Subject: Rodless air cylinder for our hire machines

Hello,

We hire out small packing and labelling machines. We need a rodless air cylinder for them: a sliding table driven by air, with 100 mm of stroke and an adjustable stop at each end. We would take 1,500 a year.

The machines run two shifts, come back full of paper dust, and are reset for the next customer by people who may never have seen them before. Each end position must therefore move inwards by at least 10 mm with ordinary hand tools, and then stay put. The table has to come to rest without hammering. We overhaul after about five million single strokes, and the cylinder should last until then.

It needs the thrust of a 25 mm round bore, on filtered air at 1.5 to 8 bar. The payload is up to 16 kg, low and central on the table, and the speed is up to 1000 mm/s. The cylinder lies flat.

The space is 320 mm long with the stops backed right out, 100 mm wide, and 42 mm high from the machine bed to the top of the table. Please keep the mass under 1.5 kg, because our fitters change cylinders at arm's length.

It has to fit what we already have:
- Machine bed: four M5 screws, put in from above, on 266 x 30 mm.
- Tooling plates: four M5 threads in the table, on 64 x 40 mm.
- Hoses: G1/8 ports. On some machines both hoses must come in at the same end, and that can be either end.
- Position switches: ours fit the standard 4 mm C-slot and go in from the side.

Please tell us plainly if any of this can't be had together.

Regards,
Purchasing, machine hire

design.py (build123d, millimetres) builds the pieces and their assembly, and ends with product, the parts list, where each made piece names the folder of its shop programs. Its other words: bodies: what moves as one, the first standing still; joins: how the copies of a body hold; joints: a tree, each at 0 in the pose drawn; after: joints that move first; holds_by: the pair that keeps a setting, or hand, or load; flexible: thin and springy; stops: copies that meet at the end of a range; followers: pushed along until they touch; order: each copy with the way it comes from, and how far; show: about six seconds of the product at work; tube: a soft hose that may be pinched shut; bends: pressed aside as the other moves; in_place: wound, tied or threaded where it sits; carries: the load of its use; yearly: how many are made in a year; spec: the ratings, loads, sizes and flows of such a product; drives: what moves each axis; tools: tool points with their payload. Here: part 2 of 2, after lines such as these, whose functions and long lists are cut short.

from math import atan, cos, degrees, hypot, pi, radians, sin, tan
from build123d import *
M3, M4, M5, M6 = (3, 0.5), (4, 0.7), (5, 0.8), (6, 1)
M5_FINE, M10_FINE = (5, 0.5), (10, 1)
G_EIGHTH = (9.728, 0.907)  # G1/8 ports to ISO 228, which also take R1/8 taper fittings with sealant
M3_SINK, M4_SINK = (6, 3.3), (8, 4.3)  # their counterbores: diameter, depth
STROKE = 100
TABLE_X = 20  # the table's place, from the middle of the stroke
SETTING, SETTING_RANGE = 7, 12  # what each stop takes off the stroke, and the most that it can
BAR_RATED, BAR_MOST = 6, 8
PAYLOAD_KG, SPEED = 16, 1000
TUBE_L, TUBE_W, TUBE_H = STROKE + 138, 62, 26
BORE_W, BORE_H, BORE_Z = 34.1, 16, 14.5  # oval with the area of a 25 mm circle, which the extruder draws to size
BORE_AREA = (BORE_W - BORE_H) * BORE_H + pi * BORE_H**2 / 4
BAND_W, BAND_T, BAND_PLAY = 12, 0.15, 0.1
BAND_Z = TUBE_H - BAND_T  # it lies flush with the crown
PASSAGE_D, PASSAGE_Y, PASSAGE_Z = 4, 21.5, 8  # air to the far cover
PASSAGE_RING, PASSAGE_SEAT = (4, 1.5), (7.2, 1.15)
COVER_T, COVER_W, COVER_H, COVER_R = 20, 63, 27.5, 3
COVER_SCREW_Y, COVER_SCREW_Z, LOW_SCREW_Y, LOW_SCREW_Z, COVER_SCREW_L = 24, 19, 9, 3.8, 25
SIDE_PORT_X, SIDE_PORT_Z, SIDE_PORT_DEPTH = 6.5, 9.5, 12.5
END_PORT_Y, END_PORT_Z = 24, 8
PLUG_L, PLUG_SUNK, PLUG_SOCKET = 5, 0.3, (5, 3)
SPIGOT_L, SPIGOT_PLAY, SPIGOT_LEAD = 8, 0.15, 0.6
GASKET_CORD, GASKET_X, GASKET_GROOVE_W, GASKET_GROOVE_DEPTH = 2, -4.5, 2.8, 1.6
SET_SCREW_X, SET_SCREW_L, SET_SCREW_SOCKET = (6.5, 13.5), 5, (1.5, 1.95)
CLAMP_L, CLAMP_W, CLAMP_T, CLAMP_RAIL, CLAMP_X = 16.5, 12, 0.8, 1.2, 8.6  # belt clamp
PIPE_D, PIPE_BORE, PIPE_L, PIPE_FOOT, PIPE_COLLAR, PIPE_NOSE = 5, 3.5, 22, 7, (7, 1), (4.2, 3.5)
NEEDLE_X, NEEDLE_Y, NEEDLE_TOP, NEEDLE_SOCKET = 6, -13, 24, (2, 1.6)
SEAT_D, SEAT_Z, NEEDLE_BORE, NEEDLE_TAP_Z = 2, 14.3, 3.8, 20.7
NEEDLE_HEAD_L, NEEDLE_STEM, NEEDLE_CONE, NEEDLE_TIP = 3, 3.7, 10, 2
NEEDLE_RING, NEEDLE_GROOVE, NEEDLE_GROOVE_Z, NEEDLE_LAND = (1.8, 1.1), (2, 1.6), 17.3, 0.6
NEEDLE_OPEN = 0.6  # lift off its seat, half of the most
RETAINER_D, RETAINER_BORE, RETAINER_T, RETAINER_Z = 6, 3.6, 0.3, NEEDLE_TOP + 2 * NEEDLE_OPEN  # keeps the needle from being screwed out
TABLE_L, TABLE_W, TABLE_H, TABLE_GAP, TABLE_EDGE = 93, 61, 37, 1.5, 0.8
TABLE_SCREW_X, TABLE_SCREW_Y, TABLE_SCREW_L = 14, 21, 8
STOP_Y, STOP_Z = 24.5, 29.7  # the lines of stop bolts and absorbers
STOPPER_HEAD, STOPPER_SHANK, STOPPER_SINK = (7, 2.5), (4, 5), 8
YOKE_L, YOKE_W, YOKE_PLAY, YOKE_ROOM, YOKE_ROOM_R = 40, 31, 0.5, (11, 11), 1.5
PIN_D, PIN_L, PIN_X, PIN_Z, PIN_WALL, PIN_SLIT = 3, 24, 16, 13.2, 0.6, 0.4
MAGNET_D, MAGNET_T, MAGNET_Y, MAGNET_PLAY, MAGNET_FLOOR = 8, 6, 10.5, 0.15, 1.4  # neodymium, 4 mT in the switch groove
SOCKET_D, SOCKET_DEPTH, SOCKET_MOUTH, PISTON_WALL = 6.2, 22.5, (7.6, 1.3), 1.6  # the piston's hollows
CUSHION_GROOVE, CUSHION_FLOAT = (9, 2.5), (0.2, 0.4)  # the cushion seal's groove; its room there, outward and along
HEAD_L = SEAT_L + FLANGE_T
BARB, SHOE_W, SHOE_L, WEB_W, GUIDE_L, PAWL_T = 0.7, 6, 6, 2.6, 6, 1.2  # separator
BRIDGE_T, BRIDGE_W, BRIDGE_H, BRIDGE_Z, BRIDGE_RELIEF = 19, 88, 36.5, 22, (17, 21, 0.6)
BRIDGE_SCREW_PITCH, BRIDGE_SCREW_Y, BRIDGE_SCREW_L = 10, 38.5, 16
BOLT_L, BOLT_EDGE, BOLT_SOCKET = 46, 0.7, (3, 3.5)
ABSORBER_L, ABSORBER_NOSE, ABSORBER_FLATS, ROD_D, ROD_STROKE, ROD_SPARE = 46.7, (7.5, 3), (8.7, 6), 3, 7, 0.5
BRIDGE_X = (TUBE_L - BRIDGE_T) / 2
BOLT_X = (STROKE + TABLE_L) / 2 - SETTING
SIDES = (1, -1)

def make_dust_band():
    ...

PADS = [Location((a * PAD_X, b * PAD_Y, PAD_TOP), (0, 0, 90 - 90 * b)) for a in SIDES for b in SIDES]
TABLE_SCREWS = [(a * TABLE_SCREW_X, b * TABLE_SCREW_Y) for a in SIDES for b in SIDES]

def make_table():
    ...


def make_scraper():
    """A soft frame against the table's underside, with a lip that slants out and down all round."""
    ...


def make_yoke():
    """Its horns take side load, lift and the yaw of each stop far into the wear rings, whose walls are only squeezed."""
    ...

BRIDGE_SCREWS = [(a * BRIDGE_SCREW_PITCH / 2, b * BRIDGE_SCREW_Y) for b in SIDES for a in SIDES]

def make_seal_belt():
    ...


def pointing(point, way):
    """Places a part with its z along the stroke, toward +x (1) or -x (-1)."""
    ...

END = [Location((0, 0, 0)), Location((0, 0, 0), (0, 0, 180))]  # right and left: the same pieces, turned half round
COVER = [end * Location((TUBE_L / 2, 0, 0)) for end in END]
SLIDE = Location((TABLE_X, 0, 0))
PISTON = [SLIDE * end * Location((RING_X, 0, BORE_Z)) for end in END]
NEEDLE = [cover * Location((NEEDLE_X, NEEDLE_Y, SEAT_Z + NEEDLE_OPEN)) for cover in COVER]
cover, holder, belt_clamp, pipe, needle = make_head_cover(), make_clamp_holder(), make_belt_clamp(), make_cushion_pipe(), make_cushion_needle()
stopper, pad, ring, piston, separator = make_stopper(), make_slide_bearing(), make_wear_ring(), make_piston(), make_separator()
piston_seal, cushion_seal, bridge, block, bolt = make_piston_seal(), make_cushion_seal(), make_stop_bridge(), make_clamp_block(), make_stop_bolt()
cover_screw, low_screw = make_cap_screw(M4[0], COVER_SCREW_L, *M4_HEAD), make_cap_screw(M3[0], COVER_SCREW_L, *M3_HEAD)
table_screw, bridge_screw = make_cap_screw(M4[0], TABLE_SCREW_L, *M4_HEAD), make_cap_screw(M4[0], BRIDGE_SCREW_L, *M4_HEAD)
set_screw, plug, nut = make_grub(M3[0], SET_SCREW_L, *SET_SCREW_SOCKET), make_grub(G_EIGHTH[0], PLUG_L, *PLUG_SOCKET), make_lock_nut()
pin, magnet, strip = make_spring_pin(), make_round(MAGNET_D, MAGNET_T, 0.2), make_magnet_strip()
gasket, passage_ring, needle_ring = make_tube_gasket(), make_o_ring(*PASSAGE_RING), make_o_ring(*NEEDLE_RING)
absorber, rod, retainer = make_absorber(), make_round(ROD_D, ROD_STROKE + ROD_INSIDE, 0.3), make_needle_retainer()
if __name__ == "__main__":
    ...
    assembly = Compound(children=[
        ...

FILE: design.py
        Location((0, 0, 0)) * make_seal_belt(),  # Seal belt-1
        Location((0, 0, 0)) * make_dust_band(),  # Dust band-1
        *[at * cover for at in COVER],  # Head cover
        *[at * Location((GASKET_X, 0, BORE_Z)) * gasket for at in COVER],  # Tube gasket
        *[at * pointing((-PASSAGE_SEAT[1] / 2, s * PASSAGE_Y, PASSAGE_Z), 1) * passage_ring for at in COVER for s in SIDES],  # Passage O-ring
        *[at * pointing((-SPIGOT_L, 0, BORE_Z), -1) * pipe for at in COVER],  # Cushion pipe
        *[at * needle for at in NEEDLE],  # Cushion needle
        *[at * Location((0, 0, NEEDLE_GROOVE_Z - SEAT_Z)) * needle_ring for at in NEEDLE],  # Needle O-ring
        *[at * Location((NEEDLE_X, NEEDLE_Y, RETAINER_Z)) * retainer for at in COVER],  # Needle retainer
        *[at * pointing((COVER_T - PLUG_SUNK, s * END_PORT_Y, END_PORT_Z), 1) * plug for at in COVER for s in SIDES],  # Port plug
        *[at * pointing((COVER_T - M4_SINK[1], s * COVER_SCREW_Y, COVER_SCREW_Z), 1) * cover_screw for at in COVER for s in SIDES],  # Cover screw
        *[at * pointing((COVER_T - M3_SINK[1], LOW_SCREW_Y, LOW_SCREW_Z), 1) * low_screw for at in COVER],  # Lower cover screw
        *[at * Location((CLAMP_X, 0, BAND_Z)) * belt_clamp for at in COVER],  # Belt clamp
        *[at * holder for at in COVER],  # Clamp holder
        *[at * Location((x, 0, BAND_Z + BAND_T + SET_SCREW_L)) * set_screw for at in COVER for x in SET_SCREW_X],  # Set screw
        SLIDE * make_yoke(),  # Yoke-1
        *[at * ring for at in PISTON],  # Wear ring
        *[at * pointing((0, -MAGNET_Y, 0), -1) * magnet for at in PISTON],  # Magnet
        *[at * piston for at in PISTON],  # Piston
        *[at * piston_seal for at in PISTON],  # Piston seal
        *[at * pointing((HEAD_L - SOCKET_MOUTH[1] - CUSHION_GROOVE[1], 0, 0), 1) * cushion_seal for at in PISTON],  # Cushion seal
        *[SLIDE * Location((s * PIN_X, PIN_L / 2, PIN_Z), (90, 0, 0)) * pin for s in SIDES],  # Piston pin
        *[SLIDE * end * Location((YOKE_L / 2, 0, 0)) * separator for end in END],  # Separator
        SLIDE * make_table(),  # Table-1
        SLIDE * make_scraper(),  # Scraper-1
        *[SLIDE * place * pad for place in PADS],  # Slide bearing
        *[SLIDE * pointing((s * (TABLE_L / 2 - STOPPER_HEAD[1]), y, STOP_Z), s) * stopper for s in SIDES for y in (-STOP_Y, STOP_Y)],  # Stopper
        *[SLIDE * Location((x, y, TABLE_H - M4_SINK[1])) * table_screw for x, y in TABLE_SCREWS],  # Table screw
        *[Location((s * BRIDGE_X, 0, 0)) * bridge for s in SIDES],  # Stop bridge
        *[Location((s * BRIDGE_X, 0, 0)) * turn * block for s in SIDES for turn in END],  # Clamp block
        *[Location((s * BRIDGE_X + x, y, BRIDGE_H - M4_SINK[1])) * bridge_screw for s in SIDES for x, y in BRIDGE_SCREWS],  # Bridge screw
        *[pointing((s * BOLT_X, -STOP_Y, STOP_Z), s) * bolt for s in SIDES],  # Stop bolt
        *[pointing((s * (BRIDGE_X - BRIDGE_T / 2), -STOP_Y, STOP_Z), -s) * nut for s in SIDES],  # Lock nut
        *[pointing((s * (BOLT_X + ROD_SPARE), STOP_Y, STOP_Z), s) * absorber for s in SIDES],  # Shock absorber
        *[pointing((s * (BOLT_X + ROD_SPARE - ROD_STROKE), STOP_Y, STOP_Z), s) * rod for s in SIDES],  # Absorber rod
    ])


def made(name, material, finish, **words):
    return {name: {"folder": name.lower().replace(" ", "_"), "material": material, "finish": finish, **words}}


def copies(name, *numbers):
    return [f"{name}-{n}" for n in numbers]


def thread(size, start, end):
    return {"male": True, "d": size[0], "pitch": size[1], "from": [0, 0, start], "to": [0, 0, end]}


def put(names, way, travel):
    return {"put": names, "from": way, "travel": travel}


ENDS = [(1, 1, "right"), (2, -1, "left")]  # number of its copies, direction, name
ABSORBER = "shock absorber RB1007, M10 x 1, 7 mm stroke, 5.9 J, spring return"
TURNS = 360 / M6[1]  # degrees a millimetre, of bolts and absorbers alike
BACKED_OUT = {f"{side} {what}": SETTING * TURNS for _, _, side in ENDS for what in ("stop bolt", "absorber")}
NEEDLE_TURN = round(360 * NEEDLE_OPEN / M5_FINE[1])
THRUST, LOAD = round(BORE_AREA * BAR_RATED / 10), round(PAYLOAD_KG * 9.81)
SET_STROKE = STROKE / 2 - SETTING
TOP = [0, 0, 1]

# Supply: filtered air, 1.5 to 8 bar, from a five-port valve outside the product. No board, cable or switch is fitted.
# Each open side port feeds its own chamber; the plugged end ports of either cover reach both chambers.
product = {
    "name": "Rodless air cylinder, 25 mm bore, 100 mm stroke, with stroke adjusting units",
    "yearly": 1500,
    "pieces": {
        **made("Tube", "aluminium 6063-T6", "#dcdce0 anodised aluminium"),
        **made("Head cover", "aluminium 6061-T6", "#d2d2d6 anodised aluminium"),
        **made("Clamp holder", "aluminium 6063-T6", "#d2d2d6 anodised aluminium"),
        **made("Belt clamp", "acetal (POM)", "white plastic"),
        **made("Cushion pipe", "brass C360", "brass"),
        **made("Cushion needle", "brass C360", "nickel", threads=[thread(M5_FINE, NEEDLE_TOP - SEAT_Z, NEEDLE_TOP - SEAT_Z - NEEDLE_HEAD_L)]),
        **made("Dust band", "stainless steel 420", "#55555a stainless steel", flexible=True),  # magnetic spring strip: its wave bends it to 240 MPa
        **made("Table", "aluminium 6061-T6", "#cdb9a2 anodised aluminium"),
        **made("Stopper", "steel C45", "steel"),
        **made("Slide bearing", "acetal (POM)", "white plastic"),
        **made("Scraper", "TPU", "black plastic"),
        **made("Yoke", "aluminium 6061-T6", "aluminium"),
        **made("Wear ring", "acetal (POM)", "white plastic"),
        **made("Piston", "PA6", "#e8e2cc plastic"),
        **made("Piston seal", "rubber NBR", "black rubber"),
        **made("Cushion seal", "rubber NBR", "black rubber"),  # 80 Shore A
        **made("Separator", "acetal (POM)", "white plastic"),
        **made("Stop bridge", "aluminium 6061-T6", "#d2d2d6 anodised aluminium"),
        **made("Clamp block", "aluminium 6061-T6", "#d2d2d6 anodised aluminium"),
        **made("Stop bolt", "steel C45", "nickel", threads=[thread(M6, BOLT_L, 0)]),
        # Screws go in with medium thread locker. M4 screws take 1.5 N m, M3 0.6, and set screws 0.1. The stop units stand against the covers, or against spacers of the user's.
        "Cover screw": {"bought": f"ISO4762 M4x{COVER_SCREW_L}", "finish": "nickel"},
        "Lower cover screw": {"bought": f"ISO4762 M3x{COVER_SCREW_L}", "finish": "nickel"},
        "Table screw": {"bought": f"ISO4762 M4x{TABLE_SCREW_L}", "finish": "nickel"},
        "Bridge screw": {"bought": f"ISO4762 M4x{BRIDGE_SCREW_L}", "finish": "nickel"},
        "Set screw": {"bought": f"ISO4026 M3x{SET_SCREW_L}", "finish": "blackened steel"},
        "Lock nut": {"bought": "ISO4035 M6", "finish": "nickel"},
        "Piston pin": {"bought": f"slotted spring pin {PIN_D} x {PIN_L} to ISO 8752", "material": "spring steel", "finish": "blackened steel", "grams": 0.8},
        "Magnet": {"bought": f"MAGNET {MAGNET_D}x{MAGNET_T}"},
        "Passage O-ring": {"bought": "ORING {}x{}".format(*PASSAGE_RING), "material": "rubber NBR"},
        "Needle O-ring": {"bought": "ORING {}x{}".format(*NEEDLE_RING), "material": "rubber NBR"},
        "Needle retainer": {"bought": "self-locking push-in retaining ring for a 6 mm bore", "material": "stainless steel 304", "finish": "stainless steel", "grams": 0.04},
        "Tube gasket": {"bought": "O-ring 24 x 2 NBR, drawn into the oval groove", "material": "rubber NBR", "finish": "black rubber", "grams": 0.3},
        "Seal belt": {"bought": "seal belt for 25 mm rodless cylinders, polyamide elastomer 63 Shore D, cut to length", "material": "PA12", "finish": "#e8e2cc plastic", "grams": 2.3, "flexible": True},
        "Magnet strip": {"bought": "flexible ferrite magnet strip 1.9 x 0.8", "material": "rubber", "finish": "black rubber", "grams": 1.3},
        "Port plug": {"bought": "hexagon socket pipe plug R1/8, with thread sealant", "material": "steel", "finish": "nickel", "grams": 2.4, "threads": [thread(G_EIGHTH, 0, -PLUG_L)]},
        "Shock absorber": {"bought": ABSORBER, "material": "steel", "finish": "#55504c steel", "grams": 24, "threads": [thread(M10_FINE, ABSORBER_L, ABSORBER_NOSE[1])]},
        "Absorber rod": {"bought": ABSORBER, "material": "steel", "finish": "chrome", "grams": 0.8},
    },
    "bodies": {
        "tube": ["Tube-1"],
        "table": ["Table-1", "Yoke-1", "Scraper-1",
                  *[copy for name in ("Wear ring", "Magnet", "Piston", "Piston seal", "Cushion seal", "Piston pin", "Separator") for copy in copies(name, 1, 2)],
                  *[copy for name in ("Slide bearing", "Stopper", "Table screw") for copy in copies(name, 1, 2, 3, 4)]],
        **{f"{side} bolt": [f"Stop bolt-{n}"] for n, _, side in ENDS},
        **{f"{side} absorber body": [f"Shock absorber-{n}"] for n, _, side in ENDS},
        **{f"{side} rod": [f"Absorber rod-{n}"] for n, _, side in ENDS},
        **{f"{side} needle": [f"Cushion needle-{n}", f"Needle O-ring-{n}"] for n, _, side in ENDS},
    },
    "joins": [
        *[[strip, "Tube-1", "glue"] for strip in copies("Magnet strip", 1, 2)],
        *[[f"{name}-{n}", f"Head cover-{n}", "press"] for name in ("Cushion pipe", "Needle retainer") for n in (1, 2)],
        *[[pin, "Yoke-1", "press"] for pin in copies("Piston pin", 1, 2)],
        *[[ring, "Yoke-1", "press"] for ring in copies("Wear ring", 1, 2)],
        *[[copy, "Table-1", "press"] for copy in (*copies("Slide bearing", 1, 2, 3, 4), "Scraper-1")],
        *[[separator, "Yoke-1", "snap"] for separator in copies("Separator", 1, 2)],
        *[[stopper, "Table-1", "press"] for stopper in copies("Stopper", 1, 2, 3, 4)],
    ],
    "joints": [
        {"name": "stroke", "type": "slide", "on": "tube", "moves": "table", "at": [TABLE_X, 0, BORE_Z], "axis": [1, 0, 0],
         "range": [-STROKE / 2 - TABLE_X, STROKE / 2 - TABLE_X], "after": BACKED_OUT},
        *[{"name": f"{side} stop bolt", "type": "screw", "on": "tube", "moves": f"{side} bolt", "at": [s * BRIDGE_X, -STOP_Y, STOP_Z], "axis": [s, 0, 0], "pitch": M6[1],
           "range": [(SETTING - SETTING_RANGE) * TURNS, SETTING * TURNS], "holds_by": [f"Lock nut-{n}", f"Stop bolt-{n}"]} for n, s, side in ENDS],
        *[{"name": f"{side} absorber", "type": "screw", "on": "tube", "moves": f"{side} absorber body", "at": [s * BRIDGE_X, STOP_Y, STOP_Z], "axis": [s, 0, 0], "pitch": M10_FINE[1],
           "range": [(SETTING - SETTING_RANGE) * TURNS, SETTING * TURNS], "holds_by": [f"Stop bridge-{n}", f"Shock absorber-{n}"]} for n, s, side in ENDS],
        *[{"name": f"{side} absorber rod", "type": "slide", "on": f"{side} absorber body", "moves": f"{side} rod", "at": [s * BOLT_X, STOP_Y, STOP_Z], "axis": [s, 0, 0],
           "range": [0, ROD_STROKE]} for n, s, side in ENDS],
        *[{"name": f"{side} cushion", "type": "screw", "on": "tube", "moves": f"{side} needle", "at": [s * (TUBE_L / 2 + NEEDLE_X), s * NEEDLE_Y, SEAT_Z], "axis": TOP, "pitch": M5_FINE[1],
           "range": [-NEEDLE_TURN, NEEDLE_TURN], "holds_by": [f"Needle O-ring-{n}", f"Head cover-{n}"]} for n, s, side in ENDS],
    ],
    "stops": [
        *[{"joint": "stroke", "at": s * STROKE / 2 - TABLE_X, "between": [f"Stopper-{2 * n - 1}", f"Stop bolt-{n}"]} for n, s, _ in ENDS],
        *[{"joint": f"{side} cushion", "at": way * NEEDLE_TURN, "between": [f"Cushion needle-{n}", f"{stop}-{n}"]}
          for n, _, side in ENDS for way, stop in ((-1, "Head cover"), (1, "Needle retainer"))],
    ],
    "followers": [{"joint": f"{side} absorber rod", "between": [f"Absorber rod-{n}", f"Stopper-{2 * n}"], "toward": -1} for n, _, side in ENDS],
    "bends": [
        *[["Seal belt-1", copy] for copy in ("Yoke-1", *copies("Separator", 1, 2), *copies("Wear ring", 1, 2), *copies("Piston", 1, 2))],
        *[["Dust band-1", copy] for copy in ("Yoke-1", "Table-1", "Scraper-1", *copies("Separator", 1, 2))],
    ],
    # The absorbers take 5.5 J over the 6.5 mm used, thrust included: at 8 bar they allow the full payload 0.6 m/s, and 5 kg the top speed.
    "drives": [{"joint": "stroke", "by": ["Tube-1", "Piston-1"], "rated": THRUST, "peak": round(BORE_AREA * BAR_MOST / 10), "speed": SPEED}],
    "tools": [{"on": "Table-1", "at": [TABLE_X, 0, TABLE_H], "payload_kg": PAYLOAD_KG}],
    "carries": [{"on": ["Table-1"], "newtons": LOAD}],
    "order": [
        put(["Tube-1"], TOP, 30),
        put(copies("Magnet strip", 1, 2), TOP, 10),
        {"group": "piston group", "steps": [
            {"put": ["Yoke-1"]},
            *[step for n, s, side in ENDS for step in (
                put([f"Wear ring-{n}"], [s, 0, 0], 30),
                put([f"Magnet-{n}"], [s, 0, 0], 10),
                {"group": f"{side} piston", "steps": [{"put": [f"Piston-{n}"]}, put([f"Piston seal-{n}"], [-s, 0, 0], 55), put([f"Cushion seal-{n}"], [s, 0, 0], 10)]},
                put([f"@{side} piston"], [s, 0, 0], 55),
                put([f"Piston pin-{n}"], [0, -1, 0], 35),
                {"put": [f"Separator-{n}"], "path": [[s * (GUIDE_L + 1), 0, 0], [0, 0, 20]]})],
        ]},
        put(["@piston group"], [1, 0, 0], 170),
        {"put": ["Seal belt-1"], "in_place": "threaded"},  # it is threaded through the piston group first, and both slide in together
        *[step for n, s, side in ENDS for step in (
            put(copies("Passage O-ring", 2 * n - 1, 2 * n), [s, 0, 0], 10),
            {"group": f"{side} cover", "steps": [
                {"put": [f"Head cover-{n}"]},
                put([f"Cushion pipe-{n}"], [-s, 0, 0], 15),
                put([f"Tube gasket-{n}"], [-s, 0, 0], 30),
                {"group": f"{side} needle valve", "steps": [{"put": [f"Cushion needle-{n}"]}, put([f"Needle O-ring-{n}"], [0, 0, -1], 10)]},
                put([f"@{side} needle valve"], TOP, 20),
                put([f"Needle retainer-{n}"], TOP, 10),
                put(copies("Port plug", 2 * n - 1, 2 * n), [s, 0, 0], 10)]},
            put([f"@{side} cover"], [s, 0, 0], 50),
            put([*copies("Cover screw", 2 * n - 1, 2 * n), f"Lower cover screw-{n}"], [s, 0, 0], 35))],
        put(copies("Belt clamp", 1, 2), TOP, 15),
        put(["Dust band-1"], TOP, 20),
        {"group": "table group", "steps": [
            {"put": ["Table-1"]},
            *[put(copies("Stopper", 2 * n - 1, 2 * n), [s, 0, 0], 12) for n, s, _ in ENDS],
            put(copies("Slide bearing", 1, 2, 3, 4), [0, 0, -1], 12),
            put(["Scraper-1"], [0, 0, -1], 12)]},
        put(["@table group"], TOP, 25),
        put(copies("Table screw", 1, 2, 3, 4), TOP, 20),
        *[step for n, s, side in ENDS for step in (
            put([f"Clamp holder-{n}"], [s, 0, 0], 25),
            put(copies("Set screw", 2 * n - 1, 2 * n), TOP, 12),
            {"group": f"{side} stop unit", "steps": [
                {"put": [f"Stop bridge-{n}"]},
                put([f"Stop bolt-{n}"], [s, 0, 0], 35),
                put([f"Lock nut-{n}"], [-s, 0, 0], 15),
                put([f"Shock absorber-{n}", f"Absorber rod-{n}"], [s, 0, 0], 40)]},
            put([f"@{side} stop unit"], TOP, 25),
            put([f"Clamp block-{2 * n - 1}"], [0, 1, 0], 20),
            put([f"Clamp block-{2 * n}"], [0, -1, 0], 20),
            put(copies("Bridge screw", *range(4 * n - 3, 4 * n + 1)), TOP, 25))],
    ],
    "show": [
        {"move": {"stroke": -SET_STROKE - TABLE_X}, "seconds": 1.2},
        {"move": {"stroke": SET_STROKE - TABLE_X}, "seconds": 1.4},
        {"move": {"stroke": -SET_STROKE - TABLE_X}, "seconds": 1.4},
        {"move": {"stroke": SET_STROKE - TABLE_X}, "seconds": 1.4},
        {"move": {"stroke": 0}, "seconds": 0.6},
    ],
    "spec": {
        "size": [TUBE_L + 2 * COVER_T, BRIDGE_W, TABLE_H],
        "grams": 1300,
        "loads": [{"on": "Table-1", "newtons": LOAD, "way": [0, 0, -1], "at": [TABLE_X, 0, TABLE_H]},
                  *[{"in": copy, "bar": BAR_MOST} for copy in ("Tube-1", "Head cover-1", "Head cover-2")]],
        "work": [{"drive": "stroke", "by": "fluid", "out": "stroke", "travel": STROKE, "newtons": round(0.7 * THRUST), "rated": THRUST}],
        "flows": [{"of": "air", "bar": BAR_MOST, "in": [s * (TUBE_L / 2 + SIDE_PORT_X), s * (2 - COVER_W / 2), SIDE_PORT_Z], "out": [s * (TUBE_L / 2 - SPIGOT_L - PIPE_L - 2), 0, BORE_Z], "bore": 3}
                  for s in SIDES] + [
                  {"of": "air", "bar": BAR_MOST, "in": [TUBE_L / 2 - SPIGOT_L - 2, BORE_H / 2, BORE_Z], "out": [TUBE_L / 2 + SIDE_PORT_X, 2 - COVER_W / 2, SIDE_PORT_Z],
                   "open": {"stroke": SET_STROKE - TABLE_X, "right cushion": NEEDLE_TURN}, "shut": {"stroke": SET_STROKE - TABLE_X, "right cushion": -NEEDLE_TURN}}],
        "mates": [["Head cover-1", "G1/8"], ["Head cover-2", "G1/8"], ["Table-1", "M5"]],
    },
}
